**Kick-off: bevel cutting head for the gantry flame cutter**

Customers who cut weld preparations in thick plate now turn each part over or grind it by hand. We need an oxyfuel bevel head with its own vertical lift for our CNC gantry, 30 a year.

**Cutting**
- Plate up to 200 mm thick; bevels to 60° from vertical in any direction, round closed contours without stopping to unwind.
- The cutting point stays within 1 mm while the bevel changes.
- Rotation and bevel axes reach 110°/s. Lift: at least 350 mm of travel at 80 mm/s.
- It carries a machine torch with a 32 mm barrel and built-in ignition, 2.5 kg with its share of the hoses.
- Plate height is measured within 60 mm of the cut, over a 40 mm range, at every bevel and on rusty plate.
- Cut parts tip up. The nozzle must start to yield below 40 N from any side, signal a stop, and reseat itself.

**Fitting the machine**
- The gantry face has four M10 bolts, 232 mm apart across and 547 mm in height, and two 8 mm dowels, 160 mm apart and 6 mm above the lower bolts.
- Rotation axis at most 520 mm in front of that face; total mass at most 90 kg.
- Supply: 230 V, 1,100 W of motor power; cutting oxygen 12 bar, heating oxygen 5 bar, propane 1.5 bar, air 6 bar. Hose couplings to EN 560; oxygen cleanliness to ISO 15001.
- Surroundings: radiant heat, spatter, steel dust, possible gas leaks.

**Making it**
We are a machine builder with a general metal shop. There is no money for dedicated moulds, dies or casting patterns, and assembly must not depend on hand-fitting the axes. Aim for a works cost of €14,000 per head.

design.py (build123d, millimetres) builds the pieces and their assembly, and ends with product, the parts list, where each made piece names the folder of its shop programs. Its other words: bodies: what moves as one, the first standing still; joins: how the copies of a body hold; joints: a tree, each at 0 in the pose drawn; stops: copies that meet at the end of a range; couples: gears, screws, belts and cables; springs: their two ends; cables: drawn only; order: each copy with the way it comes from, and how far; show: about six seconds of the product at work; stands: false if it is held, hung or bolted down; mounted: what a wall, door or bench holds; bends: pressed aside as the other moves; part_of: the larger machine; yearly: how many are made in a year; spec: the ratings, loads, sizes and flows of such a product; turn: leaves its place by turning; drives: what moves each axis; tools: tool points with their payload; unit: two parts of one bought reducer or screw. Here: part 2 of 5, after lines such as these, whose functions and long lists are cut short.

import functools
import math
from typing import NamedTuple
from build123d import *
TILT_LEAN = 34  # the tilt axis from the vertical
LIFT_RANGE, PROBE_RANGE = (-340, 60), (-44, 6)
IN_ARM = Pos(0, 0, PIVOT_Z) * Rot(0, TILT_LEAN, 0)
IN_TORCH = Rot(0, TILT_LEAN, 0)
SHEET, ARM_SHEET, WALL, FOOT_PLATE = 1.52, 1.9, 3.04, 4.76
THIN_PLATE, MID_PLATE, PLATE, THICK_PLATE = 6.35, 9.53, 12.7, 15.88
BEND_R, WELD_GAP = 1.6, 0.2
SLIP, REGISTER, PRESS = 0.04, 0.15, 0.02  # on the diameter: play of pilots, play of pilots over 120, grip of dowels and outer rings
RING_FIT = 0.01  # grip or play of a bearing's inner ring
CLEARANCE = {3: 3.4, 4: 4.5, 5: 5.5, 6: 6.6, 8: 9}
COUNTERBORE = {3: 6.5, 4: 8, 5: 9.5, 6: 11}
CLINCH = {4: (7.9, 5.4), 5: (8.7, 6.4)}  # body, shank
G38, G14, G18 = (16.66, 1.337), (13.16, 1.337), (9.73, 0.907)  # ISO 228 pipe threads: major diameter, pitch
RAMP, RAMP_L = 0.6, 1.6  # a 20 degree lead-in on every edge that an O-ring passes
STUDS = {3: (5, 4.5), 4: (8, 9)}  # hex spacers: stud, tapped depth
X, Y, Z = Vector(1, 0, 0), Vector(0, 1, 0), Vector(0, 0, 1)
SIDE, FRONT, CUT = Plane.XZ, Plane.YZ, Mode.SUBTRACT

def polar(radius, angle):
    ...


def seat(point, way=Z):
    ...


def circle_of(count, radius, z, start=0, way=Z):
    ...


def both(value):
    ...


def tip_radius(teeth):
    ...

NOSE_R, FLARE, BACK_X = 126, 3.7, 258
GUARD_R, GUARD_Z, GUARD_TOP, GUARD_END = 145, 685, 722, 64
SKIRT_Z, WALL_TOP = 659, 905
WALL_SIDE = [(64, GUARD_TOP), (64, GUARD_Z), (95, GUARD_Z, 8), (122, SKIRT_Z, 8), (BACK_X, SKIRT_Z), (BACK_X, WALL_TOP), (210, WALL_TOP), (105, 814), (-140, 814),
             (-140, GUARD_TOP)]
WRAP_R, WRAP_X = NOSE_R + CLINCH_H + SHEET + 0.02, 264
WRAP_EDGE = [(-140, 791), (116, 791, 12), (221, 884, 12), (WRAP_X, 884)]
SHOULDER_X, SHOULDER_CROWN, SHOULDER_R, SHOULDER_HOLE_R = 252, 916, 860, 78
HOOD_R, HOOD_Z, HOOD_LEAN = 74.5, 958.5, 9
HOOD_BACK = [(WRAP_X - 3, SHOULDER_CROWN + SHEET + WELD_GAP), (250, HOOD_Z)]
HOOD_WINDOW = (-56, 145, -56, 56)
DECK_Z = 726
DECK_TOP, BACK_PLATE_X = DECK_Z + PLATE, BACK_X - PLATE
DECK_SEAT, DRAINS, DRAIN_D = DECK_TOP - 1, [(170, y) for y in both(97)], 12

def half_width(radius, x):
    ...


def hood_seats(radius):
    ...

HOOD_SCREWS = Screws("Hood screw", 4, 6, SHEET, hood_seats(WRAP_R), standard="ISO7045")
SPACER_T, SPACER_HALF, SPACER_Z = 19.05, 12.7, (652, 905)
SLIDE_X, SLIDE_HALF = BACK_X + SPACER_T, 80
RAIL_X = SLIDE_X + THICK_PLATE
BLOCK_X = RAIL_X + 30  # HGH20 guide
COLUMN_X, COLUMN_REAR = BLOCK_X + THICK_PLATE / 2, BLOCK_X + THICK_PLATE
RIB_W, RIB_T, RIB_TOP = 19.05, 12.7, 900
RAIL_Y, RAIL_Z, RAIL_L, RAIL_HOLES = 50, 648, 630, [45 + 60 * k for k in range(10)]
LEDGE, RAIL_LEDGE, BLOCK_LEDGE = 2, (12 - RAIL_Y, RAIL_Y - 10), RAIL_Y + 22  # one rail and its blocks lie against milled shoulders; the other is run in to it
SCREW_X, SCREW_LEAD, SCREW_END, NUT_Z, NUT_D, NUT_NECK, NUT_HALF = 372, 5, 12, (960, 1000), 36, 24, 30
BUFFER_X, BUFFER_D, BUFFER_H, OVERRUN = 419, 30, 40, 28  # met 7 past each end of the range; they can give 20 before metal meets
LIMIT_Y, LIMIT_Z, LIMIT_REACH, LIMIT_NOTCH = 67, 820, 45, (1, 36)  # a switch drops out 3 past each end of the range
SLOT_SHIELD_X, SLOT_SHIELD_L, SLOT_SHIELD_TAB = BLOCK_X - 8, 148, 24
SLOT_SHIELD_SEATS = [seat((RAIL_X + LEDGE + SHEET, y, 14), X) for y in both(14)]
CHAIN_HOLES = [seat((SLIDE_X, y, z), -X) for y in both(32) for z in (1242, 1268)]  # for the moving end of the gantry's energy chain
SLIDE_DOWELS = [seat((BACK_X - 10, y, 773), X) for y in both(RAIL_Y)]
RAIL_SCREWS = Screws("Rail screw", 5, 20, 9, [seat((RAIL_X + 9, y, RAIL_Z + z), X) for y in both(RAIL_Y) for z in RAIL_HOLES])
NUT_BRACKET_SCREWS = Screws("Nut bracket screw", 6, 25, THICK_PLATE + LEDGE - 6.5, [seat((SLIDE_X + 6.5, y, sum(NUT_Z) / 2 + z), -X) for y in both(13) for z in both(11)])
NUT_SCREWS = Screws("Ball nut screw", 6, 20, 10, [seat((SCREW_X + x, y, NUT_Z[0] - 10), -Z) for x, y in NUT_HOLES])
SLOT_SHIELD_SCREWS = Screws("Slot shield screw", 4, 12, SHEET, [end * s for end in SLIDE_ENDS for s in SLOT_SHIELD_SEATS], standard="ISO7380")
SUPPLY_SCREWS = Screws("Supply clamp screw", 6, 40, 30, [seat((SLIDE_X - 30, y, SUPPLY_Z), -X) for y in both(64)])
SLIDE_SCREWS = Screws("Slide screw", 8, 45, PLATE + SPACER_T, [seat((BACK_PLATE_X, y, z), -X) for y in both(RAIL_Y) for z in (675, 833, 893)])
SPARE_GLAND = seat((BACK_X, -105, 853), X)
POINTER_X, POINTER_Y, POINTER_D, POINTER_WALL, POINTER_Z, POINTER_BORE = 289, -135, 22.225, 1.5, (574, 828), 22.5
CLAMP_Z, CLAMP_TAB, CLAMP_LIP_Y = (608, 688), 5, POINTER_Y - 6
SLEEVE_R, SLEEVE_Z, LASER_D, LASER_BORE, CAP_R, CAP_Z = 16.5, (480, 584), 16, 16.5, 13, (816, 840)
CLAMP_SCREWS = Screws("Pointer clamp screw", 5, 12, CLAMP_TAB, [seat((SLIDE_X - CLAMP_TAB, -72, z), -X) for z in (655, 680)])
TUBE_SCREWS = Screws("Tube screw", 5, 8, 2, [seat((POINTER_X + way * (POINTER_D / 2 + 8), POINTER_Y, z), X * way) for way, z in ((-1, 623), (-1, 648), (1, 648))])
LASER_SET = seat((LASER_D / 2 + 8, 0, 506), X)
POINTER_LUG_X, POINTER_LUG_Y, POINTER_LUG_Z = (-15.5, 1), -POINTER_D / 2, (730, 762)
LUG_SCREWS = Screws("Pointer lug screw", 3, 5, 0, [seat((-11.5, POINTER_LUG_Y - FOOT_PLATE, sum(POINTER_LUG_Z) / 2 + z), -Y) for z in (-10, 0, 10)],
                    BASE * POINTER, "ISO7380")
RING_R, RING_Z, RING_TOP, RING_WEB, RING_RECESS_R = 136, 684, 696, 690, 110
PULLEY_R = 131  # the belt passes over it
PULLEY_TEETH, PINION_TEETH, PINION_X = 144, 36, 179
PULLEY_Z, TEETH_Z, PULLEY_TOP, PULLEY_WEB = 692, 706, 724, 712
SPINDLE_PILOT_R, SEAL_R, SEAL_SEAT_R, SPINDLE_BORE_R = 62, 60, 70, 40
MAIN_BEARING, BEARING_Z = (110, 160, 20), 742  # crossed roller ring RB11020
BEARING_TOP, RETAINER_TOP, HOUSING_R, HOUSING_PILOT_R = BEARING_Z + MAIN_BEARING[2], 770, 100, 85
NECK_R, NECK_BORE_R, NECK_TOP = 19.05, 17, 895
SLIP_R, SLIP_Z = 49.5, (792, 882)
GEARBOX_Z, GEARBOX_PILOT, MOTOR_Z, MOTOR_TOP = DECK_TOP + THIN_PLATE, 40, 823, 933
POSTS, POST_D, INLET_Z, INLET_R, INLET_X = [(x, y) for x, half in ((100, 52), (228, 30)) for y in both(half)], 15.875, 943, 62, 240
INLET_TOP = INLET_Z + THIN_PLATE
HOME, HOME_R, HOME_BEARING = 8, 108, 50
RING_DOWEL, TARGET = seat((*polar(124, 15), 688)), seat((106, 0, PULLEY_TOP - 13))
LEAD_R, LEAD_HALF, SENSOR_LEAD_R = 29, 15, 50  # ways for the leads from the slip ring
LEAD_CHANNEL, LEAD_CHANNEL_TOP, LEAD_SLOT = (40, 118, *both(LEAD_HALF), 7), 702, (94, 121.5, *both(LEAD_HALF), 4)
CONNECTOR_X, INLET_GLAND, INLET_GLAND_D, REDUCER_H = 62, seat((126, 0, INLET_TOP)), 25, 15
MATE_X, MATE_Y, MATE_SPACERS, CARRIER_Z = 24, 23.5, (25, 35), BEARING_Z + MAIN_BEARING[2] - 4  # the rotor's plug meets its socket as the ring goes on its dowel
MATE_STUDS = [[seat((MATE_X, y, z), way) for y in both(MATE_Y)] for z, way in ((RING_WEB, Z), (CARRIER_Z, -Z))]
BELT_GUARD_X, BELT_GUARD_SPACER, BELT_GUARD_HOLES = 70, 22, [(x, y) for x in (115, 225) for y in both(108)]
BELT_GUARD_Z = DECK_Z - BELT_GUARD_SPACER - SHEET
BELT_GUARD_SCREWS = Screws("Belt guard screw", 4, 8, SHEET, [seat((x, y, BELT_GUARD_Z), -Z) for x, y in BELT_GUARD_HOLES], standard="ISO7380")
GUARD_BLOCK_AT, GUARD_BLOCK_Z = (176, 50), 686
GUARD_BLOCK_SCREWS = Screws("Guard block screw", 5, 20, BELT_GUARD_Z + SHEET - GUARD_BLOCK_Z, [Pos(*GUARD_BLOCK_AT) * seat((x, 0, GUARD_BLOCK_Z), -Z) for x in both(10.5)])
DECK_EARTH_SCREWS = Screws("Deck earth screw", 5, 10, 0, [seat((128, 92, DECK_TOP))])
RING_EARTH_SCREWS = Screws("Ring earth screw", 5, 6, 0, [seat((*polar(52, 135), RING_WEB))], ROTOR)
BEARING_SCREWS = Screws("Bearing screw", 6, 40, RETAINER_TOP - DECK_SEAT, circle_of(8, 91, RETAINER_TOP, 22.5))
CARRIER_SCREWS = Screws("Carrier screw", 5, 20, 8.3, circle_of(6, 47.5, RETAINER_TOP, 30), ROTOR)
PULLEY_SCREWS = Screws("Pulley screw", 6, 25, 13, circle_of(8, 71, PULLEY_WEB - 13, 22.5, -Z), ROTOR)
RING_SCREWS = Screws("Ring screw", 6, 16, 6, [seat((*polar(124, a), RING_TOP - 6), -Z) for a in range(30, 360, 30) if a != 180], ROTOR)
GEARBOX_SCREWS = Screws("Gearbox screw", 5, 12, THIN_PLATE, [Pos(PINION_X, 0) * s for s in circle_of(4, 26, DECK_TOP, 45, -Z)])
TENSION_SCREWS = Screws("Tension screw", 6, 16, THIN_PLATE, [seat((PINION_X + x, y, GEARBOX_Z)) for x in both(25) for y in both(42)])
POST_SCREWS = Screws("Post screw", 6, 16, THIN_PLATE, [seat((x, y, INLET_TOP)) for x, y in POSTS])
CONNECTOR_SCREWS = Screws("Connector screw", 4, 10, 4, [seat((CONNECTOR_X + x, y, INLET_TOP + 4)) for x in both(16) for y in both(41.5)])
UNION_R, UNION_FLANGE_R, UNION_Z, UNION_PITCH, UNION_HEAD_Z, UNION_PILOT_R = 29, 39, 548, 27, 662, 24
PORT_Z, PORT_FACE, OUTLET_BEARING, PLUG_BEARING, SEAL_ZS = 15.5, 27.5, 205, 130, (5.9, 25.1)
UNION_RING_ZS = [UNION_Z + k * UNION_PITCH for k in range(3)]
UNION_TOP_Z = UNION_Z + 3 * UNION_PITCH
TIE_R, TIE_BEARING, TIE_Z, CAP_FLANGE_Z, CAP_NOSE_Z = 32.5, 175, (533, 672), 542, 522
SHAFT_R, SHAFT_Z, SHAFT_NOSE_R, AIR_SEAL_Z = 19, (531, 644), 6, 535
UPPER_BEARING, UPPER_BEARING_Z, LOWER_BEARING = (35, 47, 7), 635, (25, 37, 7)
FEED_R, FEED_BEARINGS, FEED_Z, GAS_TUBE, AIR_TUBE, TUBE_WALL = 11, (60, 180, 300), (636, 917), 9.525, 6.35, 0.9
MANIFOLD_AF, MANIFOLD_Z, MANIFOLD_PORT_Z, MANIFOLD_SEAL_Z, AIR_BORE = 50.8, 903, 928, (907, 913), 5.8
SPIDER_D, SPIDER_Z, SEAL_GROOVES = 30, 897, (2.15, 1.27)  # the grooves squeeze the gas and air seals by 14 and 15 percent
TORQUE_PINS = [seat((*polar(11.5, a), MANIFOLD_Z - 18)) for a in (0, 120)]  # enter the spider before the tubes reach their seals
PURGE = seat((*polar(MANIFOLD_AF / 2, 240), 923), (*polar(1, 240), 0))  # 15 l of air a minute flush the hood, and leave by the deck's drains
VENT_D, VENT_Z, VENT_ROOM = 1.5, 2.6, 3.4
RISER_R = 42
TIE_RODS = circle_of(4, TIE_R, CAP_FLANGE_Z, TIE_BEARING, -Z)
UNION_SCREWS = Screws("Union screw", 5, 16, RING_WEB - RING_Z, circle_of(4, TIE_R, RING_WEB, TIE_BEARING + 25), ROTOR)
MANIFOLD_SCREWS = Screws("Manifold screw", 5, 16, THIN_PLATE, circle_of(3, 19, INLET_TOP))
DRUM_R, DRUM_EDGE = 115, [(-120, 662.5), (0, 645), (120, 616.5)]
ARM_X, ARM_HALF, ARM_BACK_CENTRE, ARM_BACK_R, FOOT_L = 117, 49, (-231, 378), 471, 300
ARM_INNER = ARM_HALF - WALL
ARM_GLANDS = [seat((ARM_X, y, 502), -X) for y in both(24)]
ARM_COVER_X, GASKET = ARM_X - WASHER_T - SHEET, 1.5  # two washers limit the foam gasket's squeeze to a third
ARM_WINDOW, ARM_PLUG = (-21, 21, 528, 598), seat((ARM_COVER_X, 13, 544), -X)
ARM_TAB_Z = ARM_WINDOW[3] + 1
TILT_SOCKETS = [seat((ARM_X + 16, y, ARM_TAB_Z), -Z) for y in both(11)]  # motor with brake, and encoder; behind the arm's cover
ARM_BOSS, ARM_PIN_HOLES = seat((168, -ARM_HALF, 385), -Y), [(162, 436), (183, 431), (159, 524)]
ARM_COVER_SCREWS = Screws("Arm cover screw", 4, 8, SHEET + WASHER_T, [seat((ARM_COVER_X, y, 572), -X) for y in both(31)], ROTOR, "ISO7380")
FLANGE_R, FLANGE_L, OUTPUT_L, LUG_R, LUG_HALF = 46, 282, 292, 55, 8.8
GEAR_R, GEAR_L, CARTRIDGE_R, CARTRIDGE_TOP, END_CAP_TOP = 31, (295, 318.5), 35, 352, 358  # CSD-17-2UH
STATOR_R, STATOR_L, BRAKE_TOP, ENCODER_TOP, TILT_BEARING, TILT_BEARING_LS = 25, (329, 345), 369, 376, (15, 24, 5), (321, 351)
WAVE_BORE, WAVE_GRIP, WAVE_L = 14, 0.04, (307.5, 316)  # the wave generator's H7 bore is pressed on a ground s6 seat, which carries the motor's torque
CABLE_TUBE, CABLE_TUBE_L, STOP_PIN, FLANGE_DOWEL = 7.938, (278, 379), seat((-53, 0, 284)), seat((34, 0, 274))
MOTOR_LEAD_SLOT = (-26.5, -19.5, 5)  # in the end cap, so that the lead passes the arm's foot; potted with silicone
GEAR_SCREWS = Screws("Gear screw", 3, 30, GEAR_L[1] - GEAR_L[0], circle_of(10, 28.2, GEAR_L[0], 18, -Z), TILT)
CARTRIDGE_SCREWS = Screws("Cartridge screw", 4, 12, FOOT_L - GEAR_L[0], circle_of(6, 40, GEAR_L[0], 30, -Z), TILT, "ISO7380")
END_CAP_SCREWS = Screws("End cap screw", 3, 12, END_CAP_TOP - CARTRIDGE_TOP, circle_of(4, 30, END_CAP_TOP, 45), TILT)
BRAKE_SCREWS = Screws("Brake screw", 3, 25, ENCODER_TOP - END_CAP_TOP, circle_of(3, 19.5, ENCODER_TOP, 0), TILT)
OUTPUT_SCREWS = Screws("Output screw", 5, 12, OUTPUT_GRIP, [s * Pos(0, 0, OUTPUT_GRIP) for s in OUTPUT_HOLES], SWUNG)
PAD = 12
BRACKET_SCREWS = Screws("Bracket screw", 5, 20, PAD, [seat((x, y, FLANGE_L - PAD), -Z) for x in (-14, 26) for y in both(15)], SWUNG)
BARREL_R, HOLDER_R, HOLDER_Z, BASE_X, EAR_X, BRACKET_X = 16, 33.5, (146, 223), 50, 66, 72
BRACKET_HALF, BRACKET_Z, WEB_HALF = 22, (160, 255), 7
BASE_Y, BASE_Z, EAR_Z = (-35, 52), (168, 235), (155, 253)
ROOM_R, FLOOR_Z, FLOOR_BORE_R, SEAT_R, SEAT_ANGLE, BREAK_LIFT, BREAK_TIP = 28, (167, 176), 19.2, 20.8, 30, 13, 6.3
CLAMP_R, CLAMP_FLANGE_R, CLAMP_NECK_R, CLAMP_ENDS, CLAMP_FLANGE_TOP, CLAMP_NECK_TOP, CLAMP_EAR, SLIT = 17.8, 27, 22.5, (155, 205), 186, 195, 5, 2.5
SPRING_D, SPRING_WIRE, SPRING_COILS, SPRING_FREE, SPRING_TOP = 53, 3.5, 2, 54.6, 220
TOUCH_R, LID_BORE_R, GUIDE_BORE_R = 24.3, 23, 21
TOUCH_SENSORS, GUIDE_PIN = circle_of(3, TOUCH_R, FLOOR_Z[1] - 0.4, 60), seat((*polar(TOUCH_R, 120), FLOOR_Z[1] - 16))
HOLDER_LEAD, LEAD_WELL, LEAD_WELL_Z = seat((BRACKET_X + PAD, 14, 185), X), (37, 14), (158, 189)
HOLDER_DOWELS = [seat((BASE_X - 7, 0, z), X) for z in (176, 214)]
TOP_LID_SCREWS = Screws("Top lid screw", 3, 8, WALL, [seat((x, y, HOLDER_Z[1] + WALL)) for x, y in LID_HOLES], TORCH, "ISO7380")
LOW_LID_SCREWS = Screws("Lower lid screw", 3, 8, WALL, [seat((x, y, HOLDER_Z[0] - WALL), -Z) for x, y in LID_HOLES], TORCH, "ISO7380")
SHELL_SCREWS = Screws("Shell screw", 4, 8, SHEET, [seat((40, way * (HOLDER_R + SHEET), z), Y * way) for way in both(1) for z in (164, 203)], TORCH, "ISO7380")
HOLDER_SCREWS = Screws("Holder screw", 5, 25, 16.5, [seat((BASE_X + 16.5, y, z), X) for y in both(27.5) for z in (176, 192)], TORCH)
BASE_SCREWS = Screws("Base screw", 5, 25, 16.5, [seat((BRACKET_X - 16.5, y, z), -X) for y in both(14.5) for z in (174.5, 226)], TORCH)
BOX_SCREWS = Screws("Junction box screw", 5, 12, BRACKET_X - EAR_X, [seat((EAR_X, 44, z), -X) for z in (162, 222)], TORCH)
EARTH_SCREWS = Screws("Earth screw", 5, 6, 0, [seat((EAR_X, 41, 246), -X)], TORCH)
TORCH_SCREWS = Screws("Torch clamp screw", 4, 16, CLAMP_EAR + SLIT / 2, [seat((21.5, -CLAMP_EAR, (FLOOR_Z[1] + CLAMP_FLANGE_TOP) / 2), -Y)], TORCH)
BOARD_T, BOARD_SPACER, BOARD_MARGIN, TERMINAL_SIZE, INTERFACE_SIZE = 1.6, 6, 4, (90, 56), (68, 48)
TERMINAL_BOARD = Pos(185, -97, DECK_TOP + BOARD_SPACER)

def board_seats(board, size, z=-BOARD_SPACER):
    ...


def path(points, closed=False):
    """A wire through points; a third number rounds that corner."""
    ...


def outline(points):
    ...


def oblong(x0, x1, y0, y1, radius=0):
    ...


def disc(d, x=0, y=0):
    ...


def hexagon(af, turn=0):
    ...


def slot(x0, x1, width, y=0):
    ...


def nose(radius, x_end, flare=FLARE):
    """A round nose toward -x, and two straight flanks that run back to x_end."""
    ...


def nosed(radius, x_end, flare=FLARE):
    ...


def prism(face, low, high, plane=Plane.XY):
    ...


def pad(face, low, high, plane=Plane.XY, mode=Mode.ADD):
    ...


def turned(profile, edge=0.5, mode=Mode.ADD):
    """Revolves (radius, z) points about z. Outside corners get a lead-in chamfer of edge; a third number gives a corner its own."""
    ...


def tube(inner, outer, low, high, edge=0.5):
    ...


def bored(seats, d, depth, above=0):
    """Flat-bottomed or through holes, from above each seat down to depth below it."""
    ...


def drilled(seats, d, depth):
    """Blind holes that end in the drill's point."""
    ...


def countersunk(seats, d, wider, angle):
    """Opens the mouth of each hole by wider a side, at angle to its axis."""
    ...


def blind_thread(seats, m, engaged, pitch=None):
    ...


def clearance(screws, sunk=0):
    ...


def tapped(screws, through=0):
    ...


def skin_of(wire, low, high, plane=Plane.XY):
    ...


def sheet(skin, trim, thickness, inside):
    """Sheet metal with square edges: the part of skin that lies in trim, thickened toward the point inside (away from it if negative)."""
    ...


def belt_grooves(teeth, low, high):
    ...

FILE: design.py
def make_slide_plate():  # moves with the head
    with BuildPart() as part:
        pad(oblong(*both(SLIDE_HALF), RAIL_Z, RAIL_Z + RAIL_L), SLIDE_X, RAIL_X, FRONT)
        pad(oblong(*RAIL_LEDGE, RAIL_Z, RAIL_Z + RAIL_L), RAIL_X, RAIL_X + LEDGE, FRONT)
        for way, end in zip(both(1), LIFT_RANGE):  # a notch trips each limit switch
            across, along = sorted((way * (LIMIT_Y - 7), way * (SLIDE_HALF + 10))), sorted(LIMIT_Z - end - way * z for z in LIMIT_NOTCH)
            pad(oblong(*across, *along, 2), SLIDE_X, RAIL_X, FRONT, CUT)
        for screws in (RAIL_SCREWS, SLIDE_SCREWS, CLAMP_SCREWS, SUPPLY_SCREWS, SLOT_SHIELD_SCREWS):
            tapped(screws, THICK_PLATE + LEDGE)
        bored(CHAIN_HOLES, 6, THICK_PLATE + LEDGE)
        clearance(NUT_BRACKET_SCREWS, 7)
        bored(SLIDE_DOWELS, 8 - PRESS, 0, 60)
    return part.part


def make_slot_shield():  # one at each end of the slide keeps the column's slot covered over the whole stroke
    tab, low = RAIL_X + LEDGE, -SHEET - 0.5
    with BuildPart() as part:
        skin = skin_of(path([(tab, SLOT_SHIELD_TAB), (tab, low, BEND_R + SHEET), (SLOT_SHIELD_X - SHEET, low, BEND_R), (SLOT_SHIELD_X - SHEET, -SLOT_SHIELD_L)]),
                       *both(SLIDE_HALF), SIDE)
        half = [(tab - 1, SLOT_SHIELD_TAB), (tab + 6, SLOT_SHIELD_TAB), (tab + 6, SLIDE_HALF), (BLOCK_X, SLIDE_HALF)]
        sheet(skin, prism(outline(half + [(x, -y) for x, y in half[::-1]]), -200, 50), SHEET, (BLOCK_X + 50, 0, 0))
        bored(SLOT_SHIELD_SEATS, CLEARANCE[4], SHEET)
    return part.part


def make_spacer_bar():
    with BuildPart() as part:
        pad(oblong(RAIL_Y - SPACER_HALF, RAIL_Y + SPACER_HALF, *SPACER_Z), BACK_X, SLIDE_X, FRONT)
        clearance(SLIDE_SCREWS)
        bored(SLIDE_DOWELS, 8, 0, 60)
    return part.part


def make_nut_bracket():
    with BuildPart() as part:
        half = [(RAIL_X + LEDGE, NUT_NECK), (COLUMN_REAR + 4, NUT_NECK, 10), (SCREW_X - 16, NUT_HALF, 10), (BUFFER_X + 13, NUT_HALF, 8)]
        pad(outline(half + [(x, -y, *radius) for x, y, *radius in half[::-1]]), *NUT_Z)
        pad(disc(NUT_D + SLIP, SCREW_X), *NUT_Z, mode=CUT)
        tapped(NUT_SCREWS)
        tapped(NUT_BRACKET_SCREWS)
    return part.part


# ================================================================ pointer tube
def make_pointer_lug():
    with BuildPart() as part:
        pad(oblong(*POINTER_LUG_X, *POINTER_LUG_Z, 2), -POINTER_LUG_Y, FOOT_PLATE - POINTER_LUG_Y, SIDE)
        tapped(LUG_SCREWS, FOOT_PLATE)
    return part.part


def make_pointer_tube():
    with BuildPart() as part:
        tube(POINTER_D / 2 - POINTER_WALL, POINTER_D / 2, *POINTER_Z, 0)
    return part.part


def make_pointer_sleeve():  # holds the laser pointer
    (low, high), socket = SLEEVE_Z, POINTER_D / 2 + 0.1
    groove = [(SLEEVE_R - depth, low + z, 0) for depth, z in ((0, 17.5), (0.6, 17.5), (0.6, 18.6), (0, 18.6))]
    with BuildPart() as part:
        turned([(LASER_BORE / 2, low), (SLEEVE_R, low), *groove, (SLEEVE_R, low + 34), (SLEEVE_R - 1.5, low + 36), (SLEEVE_R - 1.5, high - 21), (SLEEVE_R, high - 19),
                (SLEEVE_R, high), (socket, high), (socket, POINTER_Z[0]), (LASER_BORE / 2, POINTER_Z[0])])
        bored([LASER_SET], 5, 10, 2)
    return part.part


def make_pointer_cap():
    (low, high), socket = CAP_Z, POINTER_BORE / 2
    with BuildPart() as part:
        turned([(socket, low), (CAP_R, low), (CAP_R, high), (8, high, 0), (8, POINTER_Z[1], 0), (socket, POINTER_Z[1])], 0.4)
    return part.part


def make_pointer_clamp():  # two lips reach round the tube, and three screws hold it at its height
    left, end = SLIDE_X - CLAMP_TAB, CLAMP_SCREWS.seats[0].position.Y + 7
    right = 2 * POINTER_X - left
    with BuildPart() as part:
        pad(outline([(left, end), (left, CLAMP_LIP_Y), (right, CLAMP_LIP_Y), (right, POINTER_Y + 10, 6), (SLIDE_X, POINTER_Y + 35, 9), (SLIDE_X, end)]), *CLAMP_Z)
        pad(disc(POINTER_BORE, POINTER_X, POINTER_Y), *CLAMP_Z, mode=CUT)
        clearance(CLAMP_SCREWS)
        tapped(TUBE_SCREWS, 8)
    return part.part


# ================================================================ housing
def make_housing_wall():
    with BuildPart() as part:
        sheet(skin_of(nose(NOSE_R, BACK_X + 5), SKIRT_Z - 5, WALL_TOP + 5), prism(outline(WALL_SIDE), -200, 200, SIDE), WALL, (0, 0, 750))
        bored(hood_seats(NOSE_R), CLINCH[4][1], WALL + 1, 1)
    return part.part


def make_guard_band():  # guards the main pulley and the ring
    with BuildPart() as part:
        revolve(Rot(0, 0, GUARD_END) * (SIDE * oblong(GUARD_R - WALL, GUARD_R, GUARD_Z, GUARD_TOP - WALL)), Axis.Z, 360 - 2 * GUARD_END)
    return part.part


def make_guard_lid():
    with BuildPart() as part:
        pad(disc(2 * GUARD_R), GUARD_TOP - WALL, GUARD_TOP)
        pad(nosed(NOSE_R - WALL, 200), GUARD_Z, GUARD_TOP, mode=CUT)
        pad(oblong(WALL_SIDE[0][0] - 1, 200, -200, 200), GUARD_Z, GUARD_TOP, mode=CUT)
    return part.part


def make_deck():  # carries the gear motor, the posts and, on a seat that is milled after welding, the main bearing
    with BuildPart() as part:
        pad(nosed(NOSE_R - WALL - WELD_GAP / 2, BACK_PLATE_X), DECK_Z, DECK_TOP)
        pad(disc(2 * HOUSING_PILOT_R), DECK_Z, DECK_TOP, mode=CUT)
        pad(disc(2 * HOUSING_R + 2), DECK_SEAT, DECK_TOP, mode=CUT)
        bored([seat((*at, DECK_TOP)) for at in DRAINS], DRAIN_D, PLATE)  # fuel gas is heavier than air, and runs out here
        pad(slot(PINION_X - 3, PINION_X + 2, 66), DECK_Z, DECK_TOP, mode=CUT)
        tapped(BEARING_SCREWS, PLATE)
        tapped(TENSION_SCREWS, PLATE)
        tapped(DECK_EARTH_SCREWS, PLATE)
        bored([seat((*at, DECK_TOP)) for at in BELT_GUARD_HOLES], 4, PLATE)
        bored([seat((*at, DECK_TOP)) for at in [*POSTS, polar(HOME_R, HOME_BEARING)]], 8, PLATE)
        blind_thread(board_seats(TERMINAL_BOARD, TERMINAL_SIZE), 3, 5)
    return part.part


def make_back_plate():  # its rear face is milled after welding, square to the bearing's seat
    with BuildPart() as part:
        pad(oblong(*both(round(half_width(NOSE_R - WALL, BACK_PLATE_X) - WELD_GAP, 1)), SKIRT_Z, WALL_TOP + 8), BACK_PLATE_X, BACK_X, FRONT)
        pad(oblong(-30, 30, 765, 885, 15), BACK_PLATE_X, BACK_X, FRONT, CUT)  # lets the motor's heat out
        clearance(SLIDE_SCREWS)
        bored(CLAMP_SCREWS.seats[-1:], COUNTERBORE[6], 0, 30)  # a key reaches the pointer's top screw here
        bored([SPARE_GLAND], 20, PLATE)
        bored(SLIDE_DOWELS, 8, 5, 20)
    return part.part


def make_belt_guard():  # keeps fingers and sparks out of the rotation belt
    with BuildPart() as part:
        pad(nosed(NOSE_R - WALL - 3, BACK_PLATE_X - 3), BELT_GUARD_Z, BELT_GUARD_Z + SHEET)
        pad(disc(2 * PULLEY_R + 6), BELT_GUARD_Z, DECK_Z, mode=CUT)
        pad(oblong(-150, BELT_GUARD_X, -150, 150), BELT_GUARD_Z, DECK_Z, mode=CUT)
        clearance(BELT_GUARD_SCREWS)
        bored(GUARD_BLOCK_SCREWS.seats, CLINCH[5][1], 20)
    return part.part


def make_guard_block():
    with BuildPart() as part:
        pad(Pos(*GUARD_BLOCK_AT) * oblong(*both(20), *both(RIB_T / 2)), GUARD_BLOCK_Z, BELT_GUARD_Z)
        clearance(GUARD_BLOCK_SCREWS)
    return part.part


# ================================================================ hood
def under_shoulder(more=0):
    return prism(disc(2 * (SHOULDER_R + more), SHOULDER_X, SHOULDER_CROWN - SHOULDER_R), -200, 200, SIDE)


def hood_radius(z):
    return HOOD_R + (HOOD_Z - z) * math.tan(math.radians(HOOD_LEAN))


def hood_wall_trim():
    (x0, z0), (x1, z1) = HOOD_BACK
    return prism(outline([(-150, 800), (x0, 800), (x0, z0), (x1, z1), (-150, z1)]), -150, 150, SIDE) - under_shoulder(SHEET + 0.05)


def make_wrap_band():  # its holes are wide, for the welded hood's scatter; their seats are left bare, which earths the hood
    with BuildPart() as part:
        trim = prism(outline([*WRAP_EDGE, (WRAP_X, 950), (-140, 950)]), -180, 180, SIDE) & under_shoulder()
        sheet(skin_of(nose(WRAP_R, WRAP_X + 5), 780, 930), trim, SHEET, (0, 0, 850))
        bored(HOOD_SCREWS.seats, CLEARANCE[5], SHEET + 1, 1)
    return part.part


def make_shoulder():
    with BuildPart() as part:
        arc = Edge.make_circle(SHOULDER_R, Plane((SHOULDER_X, SHOULDER_CROWN - SHOULDER_R, 0)), 85, 120)
        trim = prism(nosed(WRAP_R, WRAP_X) - nosed(SHOULDER_HOLE_R, BACK_PLATE_X), 780, 950)
        sheet(skin_of(Wire([arc]), -180, 180, SIDE), trim, -SHEET, (0, 0, 0))
    return part.part


def make_hood_wall():
    low, high = 820, HOOD_Z + 5
    with BuildPart() as part:
        x, y = polar(1, 90 + FLARE)
        cone = Face.revolve(Edge.make_line(*[(x * hood_radius(z), y * hood_radius(z), z) for z in (low, high)]), 180 - 2 * FLARE, Axis.Z)
        flanks = [Face(Wire.make_polygon([(x * hood_radius(z) + y * run, way * (y * hood_radius(z) - x * run), z)
                                          for z, run in ((low, 0), (low, 290), (high, 290), (high, 0))])) for way in both(1)]
        sheet(Shell([cone, *flanks]), hood_wall_trim(), -SHEET, (0, 0, 900))
    return part.part


def make_hood_top():
    room = Solid.make_loft([Pos(0, 0, z) * nosed(hood_radius(z) - 0.05, 280).outer_wire() for z in (900, HOOD_Z + 5)], ruled=True)
    with BuildPart() as part:
        sheet(skin_of(path([HOOD_BACK[0], (*HOOD_BACK[1], BEND_R), (-100, HOOD_Z)]), -150, 150, SIDE), room, -SHEET, (100, 0, 900))
        pad(oblong(*HOOD_WINDOW, 40), HOOD_Z - 1, HOOD_Z + 5, mode=CUT)
    return part.part


# ================================================================ spindle and fixed drive
def make_bearing_housing():
    outer, pilot, top = MAIN_BEARING[1] / 2, HOUSING_PILOT_R - REGISTER / 2, BEARING_TOP - 0.2  # the retainer clamps the outer ring
    with BuildPart() as part:
        turned([(SEAL_SEAT_R, DECK_Z + 1), (pilot, DECK_Z + 1), (pilot, DECK_SEAT), (HOUSING_R, DECK_SEAT), (HOUSING_R, top), (outer, top), (outer, BEARING_Z),
                (SEAL_SEAT_R + 1, BEARING_Z), (SEAL_SEAT_R + 1, BEARING_Z - 1), (SEAL_R + 3, BEARING_Z - 1), (SEAL_R + 3, BEARING_Z - 4), (SEAL_SEAT_R, BEARING_Z - 4)])
        clearance(BEARING_SCREWS)
    return part.part


def make_bearing_retainer():
    with BuildPart() as part:
        turned([(SEAL_SEAT_R + 1, BEARING_TOP), (HOUSING_R, BEARING_TOP), (HOUSING_R, RETAINER_TOP), (SEAL_R + 2, RETAINER_TOP), (SEAL_R + 2, BEARING_TOP + 2),
                (SEAL_SEAT_R + 1, BEARING_TOP + 2)])
        clearance(BEARING_SCREWS)
    return part.part


def make_spindle():  # joins the main bearing's inner ring to the main pulley
    inner, pilot, top = MAIN_BEARING[0] / 2, SPINDLE_PILOT_R - REGISTER / 2, RETAINER_TOP - CARRIER_SCREWS.grip
    with BuildPart() as part:
        turned([(56, PULLEY_WEB - 8), (pilot, PULLEY_WEB - 8), (pilot, PULLEY_WEB), (79, PULLEY_WEB), (79, PULLEY_TOP), (SEAL_R, PULLEY_TOP), (SEAL_R, BEARING_Z, 1),
                (inner, BEARING_Z), (inner, top),
                (SPINDLE_BORE_R, top), (SPINDLE_BORE_R, 736), (56, 716)])
        tapped(PULLEY_SCREWS, PULLEY_TOP - PULLEY_WEB)
        tapped(CARRIER_SCREWS)
    return part.part


def make_slip_ring_carrier():  # clamps the inner ring and carries the slip ring round the feed tubes
    pilot, neck = SPINDLE_BORE_R - SLIP / 2, NECK_R - SLIP / 2
    with BuildPart() as part:
        turned([(NECK_BORE_R, CARRIER_Z), (pilot, CARRIER_Z), (pilot, BEARING_TOP), (SEAL_R + 1, BEARING_TOP), (SEAL_R + 1, RETAINER_TOP),
                (NECK_R + 2.5, RETAINER_TOP),
                (NECK_R + 2.5, SLIP_Z[0] - 6), (neck, SLIP_Z[0] - 6), (neck, NECK_TOP), (NECK_BORE_R, NECK_TOP)])
        clearance(CARRIER_SCREWS)
        pad(Rot(0, 0, 90) * slot(*both(LEAD_HALF - 3), 11, -LEAD_R), CARRIER_Z, RETAINER_TOP, mode=CUT)
        blind_thread(MATE_STUDS[1], 3, STUDS[3][0])
    return part.part


def make_main_pulley():
    pilot, tips = RING_RECESS_R - REGISTER / 2, round(tip_radius(PULLEY_TEETH), 2)
    with BuildPart() as part:
        turned([(SPINDLE_PILOT_R, PULLEY_Z), (pilot, PULLEY_Z), (pilot, RING_TOP), (PULLEY_R, RING_TOP), (PULLEY_R, TEETH_Z), (tips, TEETH_Z), (tips, PULLEY_TOP, 0),
                (98, PULLEY_TOP), (98, PULLEY_WEB), (SPINDLE_PILOT_R, PULLEY_WEB)])
        clearance(PULLEY_SCREWS, 8)
        tapped(RING_SCREWS, TEETH_Z - RING_TOP)
        bored([RING_DOWEL], 6 - PRESS, 0, 20)
        drilled([TARGET * Pos(0, 0, 13)], 8 - PRESS, 14.5)
        pad(oblong(*LEAD_CHANNEL), PULLEY_Z, LEAD_CHANNEL_TOP, mode=CUT)
        belt_grooves(PULLEY_TEETH, TEETH_Z + 0.5, PULLEY_TOP)
    return part.part


def make_gearbox_plate():  # slides in its slots to tension the belt
    with BuildPart() as part:
        pad(oblong(PINION_X - 38, PINION_X + 38, -52, 52, 6), DECK_TOP, GEARBOX_Z)
        pad(disc(GEARBOX_PILOT + SLIP, PINION_X), DECK_TOP, GEARBOX_Z, mode=CUT)
        clearance(GEARBOX_SCREWS)
        for x, y, _ in (s.position for s in TENSION_SCREWS.seats):
            pad(slot(x - 2, x + 3, CLEARANCE[6], y), DECK_TOP, GEARBOX_Z, mode=CUT)
    return part.part


def make_post():
    length = INLET_Z - DECK_TOP
    with BuildPart() as part:
        turned([(0, -12), (4, -12, 0.8), (4, -2.65, 0), (3.1, -2.65, 0), (3.1, 0), (POST_D / 2, 0), (POST_D / 2, length), (0, length)])
        blind_thread([seat((0, 0, length))], 6, 10)
        bored([seat((0, 0, length - 30), X)], 5, 10, 10)  # for a tommy bar
    return part.part


def make_inlet_plate():  # takes the machine's hoses and cable under the hood's window
    with BuildPart() as part:
        pad(nosed(INLET_R, INLET_X, 0), INLET_Z, INLET_TOP)
        pad(oblong(CONNECTOR_X - 17, CONNECTOR_X + 17, -33, 33, 4), INLET_Z, INLET_TOP, mode=CUT)
        bored([seat((*polar(RISER_R, a), INLET_TOP)) for a in FEED_BEARINGS] + [seat((0, 0, INLET_TOP))], 19, THIN_PLATE)
        bored([INLET_GLAND], INLET_GLAND_D, THIN_PLATE)
        clearance(POST_SCREWS)
        clearance(MANIFOLD_SCREWS)
        tapped(CONNECTOR_SCREWS, THIN_PLATE)
    return part.part


def feed_seats(z, way=Z):
    return [seat((*polar(FEED_R, a), z), way) for a in FEED_BEARINGS]


# Every piece that oxygen wets is degreased to ISO 15001 and bagged; seals and bearings take PFPE grease only.
def make_manifold():  # plugs onto the four feed tubes; its two pins keep the union's shaft from turning
    centre = [seat((0, 0, MANIFOLD_Z), -Z)]
    with BuildPart() as part:
        pad(hexagon(MANIFOLD_AF, 30), MANIFOLD_Z, INLET_Z)
        drilled(feed_seats(MANIFOLD_Z, -Z), 8, MANIFOLD_PORT_Z + 2 - MANIFOLD_Z)
        bored(centre, AIR_BORE, INLET_Z - MANIFOLD_Z)
        for seats, d, z in ((feed_seats(MANIFOLD_Z, -Z), GAS_TUBE, MANIFOLD_SEAL_Z[0]), (centre, AIR_TUBE, MANIFOLD_SEAL_Z[1])):
            drilled(seats, round(d + 0.15, 1), FEED_Z[1] + 2 - MANIFOLD_Z)
            bored([s * Pos(0, 0, MANIFOLD_Z - z) for s in seats], round(d + 2.4, 1), 1, 1)  # O-ring groove
            countersunk(seats, round(d + 0.15, 1), 0.5, 45)
        drilled([s * Pos(0, 0, 18) * Rot(180, 0, 0) for s in TORQUE_PINS], 4 - PRESS, 11.5)
        blind_thread([PURGE], 5, 5)
        bored([PURGE], 2.5, MANIFOLD_AF / 2)
        blind_thread([seat((0, 0, INLET_Z))], G18[0], 6, G18[1])
        blind_thread([seat((*polar(MANIFOLD_AF / 2, a), MANIFOLD_PORT_Z), (*polar(1, a), 0)) for a in FEED_BEARINGS], G14[0], 7, G14[1])
        tapped(MANIFOLD_SCREWS)
    return part.part


# ================================================================ gas union
def make_union_shaft():  # stands still; each gas leaves it by a groove of its own, the air by the middle; ground once its tubes are brazed in
    (low, high), lower, upper = SHAFT_Z, (LOWER_BEARING[0] - RING_FIT) / 2, (UPPER_BEARING[0] - RING_FIT) / 2
    flank = [(SHAFT_R, 5 + RAMP_L), (SHAFT_R - RAMP, 5), (16.8, 5)]
    channels = [(r, z + PORT_Z + way * dz, 0) for z in UNION_RING_ZS for way in both(1) for r, dz in flank[::-way]]
    with BuildPart() as part:
        turned([(AIR_BORE / 2, low, 0), (SHAFT_NOSE_R - RAMP, low), (SHAFT_NOSE_R, low + RAMP_L), (SHAFT_NOSE_R, UNION_Z - 8), (lower, UNION_Z - 8), (lower, UNION_Z),
                (SHAFT_R - 4, UNION_Z), (SHAFT_R - 4, UNION_Z + 2.4), (SHAFT_R - RAMP, UNION_Z + 2.4), (SHAFT_R, UNION_Z + 2.4 + RAMP_L), *channels,
                (SHAFT_R, UPPER_BEARING_Z), (upper, UPPER_BEARING_Z), (upper, high), (AIR_BORE / 2, high, 0)])
        for mouth, angle, z in zip(feed_seats(high), FEED_BEARINGS, UNION_RING_ZS):
            drilled([mouth], 8.6, high - z - PORT_Z + 2)
            bored([seat((*polar(SHAFT_R, angle), z + PORT_Z), (*polar(1, angle), 0))], 7, SHAFT_R - FEED_R)
        bored(feed_seats(high), 9.6, high - FEED_Z[0])
        bored([seat((0, 0, high))], 6.5, high - FEED_Z[0])
    return part.part


def feed_tube(d):
    (low, high), bore = FEED_Z, d / 2 - TUBE_WALL
    with BuildPart() as part:
        turned([(bore, low), (d / 2, low), (d / 2, high - RAMP_L), (d / 2 - RAMP, high), (bore, high)], 0)
    return part.part


def make_gas_tube():
    return feed_tube(GAS_TUBE)


def make_air_tube():
    return feed_tube(AIR_TUBE)


def make_tube_spider():  # ties the tubes' upper ends together, and hands the drag of the union's seals to the manifold's pins
    with BuildPart() as part:
        pad(disc(SPIDER_D), SPIDER_Z, SPIDER_Z + FOOT_PLATE)
        bored(feed_seats(SPIDER_Z + FOOT_PLATE), round(GAS_TUBE + 0.2, 1), FOOT_PLATE)
        bored([seat((0, 0, SPIDER_Z + FOOT_PLATE))], round(AIR_TUBE + 0.15, 1), FOOT_PLATE)
        bored(TORQUE_PINS, 4 + PRESS, 0, 20)
    return part.part


def make_union_ring():  # turns round the shaft; one for each gas, with a seal above and below its ports
    bore, root, pilot = SHAFT_R + 0.1, SHAFT_R + SEAL_GROOVES[0], UNION_PILOT_R - SLIP / 2
    grooves = [(r, z + dz, 0) for z in SEAL_ZS[::-1] for r, dz in ((bore, 1.5), (root, 1.5), (root, -1.5), (bore, -1.5))]
    with BuildPart() as part:
        turned([(UNION_PILOT_R, 0), (UNION_R, 0), (UNION_R, UNION_PITCH), (pilot, UNION_PITCH), (pilot, UNION_PITCH + 2), (bore, UNION_PITCH + 2), *grooves,
                (bore, VENT_ROOM), (UNION_PILOT_R, VENT_ROOM)], 0.4)
        for angle in (OUTLET_BEARING, PLUG_BEARING):
            pad(Rot(0, 0, angle) * oblong(PORT_FACE, 40, -20, 20), 0, UNION_PITCH, mode=CUT)
            bored([seat((*polar(PORT_FACE, angle), PORT_Z), (*polar(1, angle), 0))], G14[0], 12)
        bored([seat((UNION_R, 0, VENT_Z), X)], VENT_D, 6)  # vents the room between two gases
    return part.part


def make_union_top_ring():
    pilot, seat_r, lip = UNION_PILOT_R - SLIP / 2, (UPPER_BEARING[1] - PRESS) / 2, UPPER_BEARING_Z + UPPER_BEARING[2] + 0.2
    with BuildPart() as part:
        turned([(UNION_PILOT_R, UNION_TOP_Z), (UNION_R, UNION_TOP_Z), (UNION_R, UNION_HEAD_Z), (pilot, UNION_HEAD_Z), (pilot, UNION_HEAD_Z + 2),
                (21.5, UNION_HEAD_Z + 2), (21.5, lip),
                (seat_r, lip), (seat_r, UNION_TOP_Z + VENT_ROOM + 1), (UNION_PILOT_R, UNION_TOP_Z + VENT_ROOM)], 0.4)
        bored([seat((UNION_R, 0, UNION_TOP_Z + VENT_Z), X)], VENT_D, 6)  # lets out what the top seal loses, below the bearing
    return part.part


def make_union_head():
    with BuildPart() as part:
        turned([(UNION_PILOT_R, UNION_HEAD_Z), (UNION_FLANGE_R, UNION_HEAD_Z), (UNION_FLANGE_R, RING_Z), (25 - SLIP / 2, RING_Z), (25 - SLIP / 2, RING_WEB - 1),
                (18, RING_WEB - 1), (18, UNION_HEAD_Z + 2.2), (UNION_PILOT_R, UNION_HEAD_Z + 2.2)])
        tapped(UNION_SCREWS)
        blind_thread(circle_of(4, TIE_R, UNION_HEAD_Z, TIE_BEARING, -Z), 5, TIE_Z[1] - UNION_HEAD_Z)
    return part.part

def make_union_cap():  # holds the lower bearing and takes the air out
    pilot, seat_r, floor, bore = UNION_PILOT_R - SLIP / 2, (LOWER_BEARING[1] - PRESS) / 2, UNION_Z - LOWER_BEARING[2], SHAFT_NOSE_R + 0.1
    groove = [(r, AIR_SEAL_Z + dz, 0) for r, dz in ((bore, 1), (SHAFT_NOSE_R + SEAL_GROOVES[1], 1), (SHAFT_NOSE_R + SEAL_GROOVES[1], -1), (bore, -1))]
    with BuildPart() as part:
        turned([(G18[0] / 2, CAP_NOSE_Z, 0), (9, CAP_NOSE_Z), (9, CAP_NOSE_Z + 6), (24, CAP_NOSE_Z + 6, 1.5), (24, CAP_FLANGE_Z), (UNION_FLANGE_R, CAP_FLANGE_Z),
                (UNION_FLANGE_R, UNION_Z), (pilot, UNION_Z), (pilot, UNION_Z + 2),
                (seat_r, UNION_Z + 2), (seat_r, floor), (seat_r - 2, floor), (seat_r - 2, floor - 1.5), (bore, floor - 1.5), *groove, (bore, SHAFT_Z[0] - 1),
                (G18[0] / 2, SHAFT_Z[0] - 1, 0)], 0.4)
        bored(TIE_RODS, CLEARANCE[5], UNION_Z - CAP_FLANGE_Z)
    return part.part


def make_tie_rod():
    with BuildPart() as part:
        tube(0, 2.5, *TIE_Z)
    return part.part


# ================================================================ ring, drum and torch arm
def make_ring():  # both arms and the drum are welded to it; then its top face and register are milled, and from them the arm's foot
    with BuildPart() as part:
        turned([(25, RING_Z), (RING_R, RING_Z), (RING_R, RING_TOP), (RING_RECESS_R, RING_TOP), (RING_RECESS_R, RING_WEB), (25, RING_WEB)])
        clearance(RING_SCREWS, 7)
        clearance(UNION_SCREWS)
        tapped(RING_EARTH_SCREWS, RING_WEB - RING_Z)
        bored(MATE_STUDS[0], 3, RING_WEB - RING_Z)
        bored([RING_DOWEL], 6, 10, 10)
        bored([seat((-SENSOR_LEAD_R, 0, RING_WEB))], 20, 10)
        pad(oblong(*LEAD_SLOT), RING_Z, RING_TOP, mode=CUT)
    return part.part


def make_drum():
    with BuildSketch() as side:
        with BuildLine():
            ThreePointArc(*DRUM_EDGE)
            Polyline(DRUM_EDGE[-1], (DRUM_EDGE[-1][0], RING_Z), (DRUM_EDGE[0][0], RING_Z), DRUM_EDGE[0])
        make_face()
    with BuildPart() as part:
        shell = Face.revolve(Edge.make_line(*[(*polar(DRUM_R, 180.1), z) for z in (600, RING_Z + 5)]), 359.8, Axis.Z)
        trim = prism(side.face(), -150, 150, SIDE) - prism(oblong(*both(LEAD_HALF + 2), RING_Z - 11, RING_Z + 10, 4),
                80, 130, FRONT)  # cable way to the torch arm
        sheet(shell, trim, WALL, (0, 0, 650))
    return part.part


def arm_section(half):
    """Across the tilt axis: two flat sides and the half-round of the foot."""
    return Rot(0, 0, 180) * nose(half, 400, 0)


def make_arm_shell():
    drum = math.sqrt(DRUM_R**2 - ARM_INNER**2) + WELD_GAP
    side = outline([(ARM_X, 300), (300, 300), (300, RING_Z), (drum, RING_Z), (drum, 621), (ARM_X, 610)]) & disc(2 * ARM_BACK_R, *ARM_BACK_CENTRE)
    with BuildPart() as part:
        sheet(IN_ARM * skin_of(arm_section(ARM_INNER), FOOT_L, 700), prism(side, -80, 80, SIDE), -WALL, (170, 0, 450))
        bored([ARM_BOSS], 7, WALL)
        bored([seat((x, -ARM_HALF, z), -Y) for x, z in ARM_PIN_HOLES], 3.3, WALL)
    return part.part


def make_arm_back():
    room = IN_ARM * prism(Rot(0, 0, 180) * nosed(ARM_INNER - 0.05, 400, 0), FOOT_L, 700) & prism(oblong(0, 300, -80, 80), 300, RING_Z)
    with BuildPart() as part:
        sheet(skin_of(Wire([Edge.make_circle(ARM_BACK_R, Plane((*ARM_BACK_CENTRE, 0)), -5, 45)]), -60, 60, SIDE), room, WALL, (0, 0, 450))
    return part.part


def make_arm_front():
    with BuildPart() as part:
        pad(oblong(*both(ARM_INNER - 0.1), 386.2, 632), ARM_X, ARM_X + WALL, FRONT)
        pad(oblong(*ARM_WINDOW, 8), ARM_X, ARM_X + WALL, FRONT, CUT)
        bored(ARM_GLANDS, 12, WALL)
        bored(ARM_COVER_SCREWS.seats, CLINCH[4][1], 10)
    return part.part


def make_arm_tab():  # holds the tilt drive's sockets
    with BuildPart() as part:
        pad(outline([(ARM_X + WALL, -22), (ARM_X + 27, -22, 6), (ARM_X + 27, 22, 6), (ARM_X + WALL, 22)]), ARM_TAB_Z, ARM_TAB_Z + WALL)
        bored(TILT_SOCKETS, 12, WALL)
    return part.part


def make_arm_foot():  # the tilt cartridge's seat: faced and bored after welding, so that the tilt axis meets the rotation axis
    with BuildPart() as part:
        pad(Rot(0, 0, 180) * nosed(ARM_INNER - 0.1, 60.4, 0), FOOT_L, FOOT_L + PLATE)
        pad(disc(2 * CARTRIDGE_R), FOOT_L, FOOT_L + PLATE, mode=CUT)
        tapped(CARTRIDGE_SCREWS, PLATE)
        bored([STOP_PIN], 6 - PRESS, 0, 40)
    return part.part


def make_arm_boss():
    with BuildPart() as part:
        turned([(3, 0, 0), (10, 0, 0), (10, 5, 1.5), (3, 5, 0)])
    return part.part


def make_arm_gasket():  # closed-cell neoprene foam
    with BuildPart() as part:
        pad(oblong(-48, 48, 513, 609, 2), ARM_X - GASKET, ARM_X, FRONT)
        pad(oblong(*ARM_WINDOW, 8), ARM_X - GASKET, ARM_X, FRONT, CUT)
        bored(ARM_COVER_SCREWS.seats, 10.5, 10)
    return part.part


def make_arm_cover():
    with BuildPart() as part:
        pad(outline([(-38, 517, 6), (38, 517, 6), (45, 608, 6), (-45, 608, 6)]), ARM_COVER_X, ARM_COVER_X + SHEET, FRONT)
        clearance(ARM_COVER_SCREWS)
        bored([ARM_PLUG], 12, SHEET)
    return part.part


# ================================================================ tilt cartridge
def make_tilt_housing():  # holds the strain wave gear and the motor's stator
    outer, seat_r, bearing = CARTRIDGE_R - SLIP / 2, (TILT_BEARING[1] + PRESS) / 2, TILT_BEARING_LS[0]
    with BuildPart() as part:
        turned([(GEAR_R, GEAR_L[0]), (45, GEAR_L[0]), (45, FOOT_L), (outer, FOOT_L), (outer, FOOT_L + PLATE), (outer - 0.5, FOOT_L + PLATE + 1),
                (outer - 0.5, CARTRIDGE_TOP), (STATOR_R, CARTRIDGE_TOP), (STATOR_R, STATOR_L[0]),
                (22, STATOR_L[0]), (22, bearing + 5), (seat_r, bearing + 5), (seat_r, bearing), (10.5, bearing), (10.5, GEAR_L[1]), (GEAR_R, GEAR_L[1])], 0.4)
        clearance(CARTRIDGE_SCREWS)
        tapped(GEAR_SCREWS)
        tapped(END_CAP_SCREWS)
    return part.part


def make_tilt_end_cap():  # carries the upper bearing, the brake and the encoder
    pilot, seat_r, lip = STATOR_R - SLIP / 2, (TILT_BEARING[1] + PRESS) / 2, TILT_BEARING_LS[1] + TILT_BEARING[2] + 0.2
    with BuildPart() as part:
        turned([(seat_r, CARTRIDGE_TOP - 2), (pilot, CARTRIDGE_TOP - 2), (pilot, CARTRIDGE_TOP), (CARTRIDGE_R - 0.5, CARTRIDGE_TOP), (CARTRIDGE_R - 0.5, END_CAP_TOP),
                (10.5, END_CAP_TOP), (10.5, lip), (seat_r, lip)], 0.4)
        clearance(END_CAP_SCREWS)
        tapped(BRAKE_SCREWS, 8)
        pad(slot(*MOTOR_LEAD_SLOT), CARTRIDGE_TOP - 2, END_CAP_TOP, mode=CUT)
    return part.part


def make_tilt_shaft():  # hollow, for the cable tube
    (low, high), journal = TILT_BEARING_LS, (TILT_BEARING[0] + RING_FIT) / 2
    (end, step), seat_r = WAVE_L, (WAVE_BORE + WAVE_GRIP) / 2
    with BuildPart() as part:
        turned([(5.25, end), (seat_r, end), (seat_r, step), (journal, step), (journal, low + 5), (8.6, low + 5), (8.6, 328), (10, 328), (10, 330), (8.6, 330), (8.6, high),
                (journal, high), (journal, 360), (7, 360), (7, 375), (5.25, 375)], 0.3)
    return part.part


def make_cable_tube():  # keeps the holder's lead off the motor's shaft
    with BuildPart() as part:
        tube(CABLE_TUBE / 2 - TUBE_WALL, CABLE_TUBE / 2, *CABLE_TUBE_L, 0)
    return part.part


def make_tilt_flange():  # its lug meets the stop pin just past the range
    with BuildSketch() as plan:
        Circle(FLANGE_R)
        Rectangle(LUG_R, 2 * LUG_HALF, align=(Align.MIN, Align.CENTER))
        fillet(plan.vertices().filter_by(lambda v: 0 < v.X < FLANGE_R), 3.5)
    with BuildPart() as part:
        pad(plan.sketch, FLANGE_L, OUTPUT_L - 0.6)
        pad(disc(48), OUTPUT_L - 0.6, OUTPUT_L)
        bored([seat((0, 0, OUTPUT_L))], 18, 2.2)
        bored([seat((0, 0, OUTPUT_L))], 8, 10)
        clearance(OUTPUT_SCREWS, 6)
        tapped(BRACKET_SCREWS, 10)
        bored([FLANGE_DOWEL], 4 - PRESS, 0, 20)
    return part.part


# ================================================================ bracket and holder
def leaning(across, along):
    """A point given across and along the tilt axis, in the torch's side view."""
    point = (IN_TORCH * Pos(across, 0, along)).position
    return point.X, point.Z


def make_torch_bracket():  # sets the torch at 34 degrees to the tilt axis
    (low, high), lean = BRACKET_Z, math.radians(TILT_LEAN)
    corner = ((FLANGE_L - high * math.cos(lean)) / math.sin(lean), high)
    with BuildPart() as part:
        pad(outline([(BRACKET_X, low), (BRACKET_X, high), corner, leaning(40, FLANGE_L), leaning(40, FLANGE_L - PAD), (BRACKET_X + PAD + 4, low)]),
            *both(BRACKET_HALF), SIDE)
        hollow = outline([(BRACKET_X + PAD, low - 10), (BRACKET_X + PAD, high + 10), leaning(-68, FLANGE_L - PAD), leaning(60, FLANGE_L - PAD), (200, low - 10)])
        pad(hollow, WEB_HALF, BRACKET_HALF, SIDE, CUT)
        pad(hollow, -BRACKET_HALF, -WEB_HALF, SIDE, CUT)
        pad(disc(32, *leaning(-2, FLANGE_L - PAD - 19)), *both(BRACKET_HALF), SIDE, CUT)
        bored([IN_TORCH * s for s in BRACKET_SCREWS.seats], CLEARANCE[5], PAD)
        bored([IN_TORCH * Pos(0, 0, FLANGE_L)], 9.6, PAD + 6)
        drilled([IN_TORCH * FLANGE_DOWEL * Pos(0, 0, 8)], 4, 9.5)
        tapped(BASE_SCREWS, PAD)
        drilled([s * Pos(0, 0, BRACKET_X - BASE_X + 7) * Rot(180, 0, 0) for s in HOLDER_DOWELS], 5, 9)
        bored([HOLDER_LEAD], 6, PAD)
    return part.part


def make_holder_base():
    with BuildPart() as part:
        pad(oblong(*BASE_Y, *EAR_Z, 3), EAR_X, BRACKET_X, FRONT)
        pad(oblong(*BASE_Y, *BASE_Z), BASE_X, EAR_X, FRONT)
        clearance(BASE_SCREWS, 6)
        clearance(HOLDER_SCREWS, 6)
        clearance(BOX_SCREWS)
        bored(BOX_SCREWS.seats[1:], COUNTERBORE[5], 0, EAR_X - BASE_X)
        tapped(EARTH_SCREWS, BRACKET_X - EAR_X)
        bored(HOLDER_DOWELS, 5 - PRESS, 0, 40)
        bored([HOLDER_LEAD], 6, 40)
    return part.part


def lead_channel():
    return Rot(0, 0, math.degrees(math.atan2(*LEAD_WELL[::-1]))) * slot(ROOM_R - 5, math.hypot(*LEAD_WELL), 10)


def make_holder_body():  # the clamp sleeve seats on its floor, over three touch sensors
    with BuildPart() as part:
        pad(nosed(HOLDER_R, BASE_X, 0), *HOLDER_Z)
        pad(disc(2 * ROOM_R), HOLDER_Z[0], FLOOR_Z[0], mode=CUT)
        pad(disc(2 * ROOM_R), FLOOR_Z[1], HOLDER_Z[1], mode=CUT)
        pad(disc(2 * FLOOR_BORE_R), *FLOOR_Z, mode=CUT)
        countersunk([Pos(0, 0, FLOOR_Z[1])], 2 * FLOOR_BORE_R, SEAT_R - FLOOR_BORE_R, SEAT_ANGLE)
        bored(TOUCH_SENSORS, 5, 10, 1)
        bored([GUIDE_PIN], 5.8, 0, 20)
        for screws in (TOP_LID_SCREWS, LOW_LID_SCREWS, SHELL_SCREWS, HOLDER_SCREWS):
            tapped(screws)
        drilled([s * Pos(0, 0, 7) for s in HOLDER_DOWELS], 5, 9)
        pad(lead_channel(), HOLDER_Z[0], LEAD_WELL_Z[0], mode=CUT)
        drilled([seat((*LEAD_WELL, LEAD_WELL_Z[0]), -Z)], 7.5, LEAD_WELL_Z[1] - LEAD_WELL_Z[0])
        bored([HOLDER_LEAD], 6, BRACKET_X + PAD - LEAD_WELL[0])
        bored(TORCH_SCREWS.seats, 5.5, 0, 40)  # a key reaches the clamp screw here
    return part.part


def make_spring_guide():  # centres the spring under the lid, and ends the torch's lift and its tip
    low, high, spigot, flange_r = CLAMP_NECK_TOP + BREAK_LIFT, HOLDER_Z[1], SPRING_D / 2 - SPRING_WIRE - 0.3, ROOM_R - 0.1
    with BuildPart() as part:
        turned([(GUIDE_BORE_R, low), (spigot, low), (spigot, SPRING_TOP), (flange_r, SPRING_TOP), (flange_r, high), (LID_BORE_R + 2, high), (LID_BORE_R + 2, high - 1.3),
                (GUIDE_BORE_R, high - 1.3)], 0.3)
    return part.part
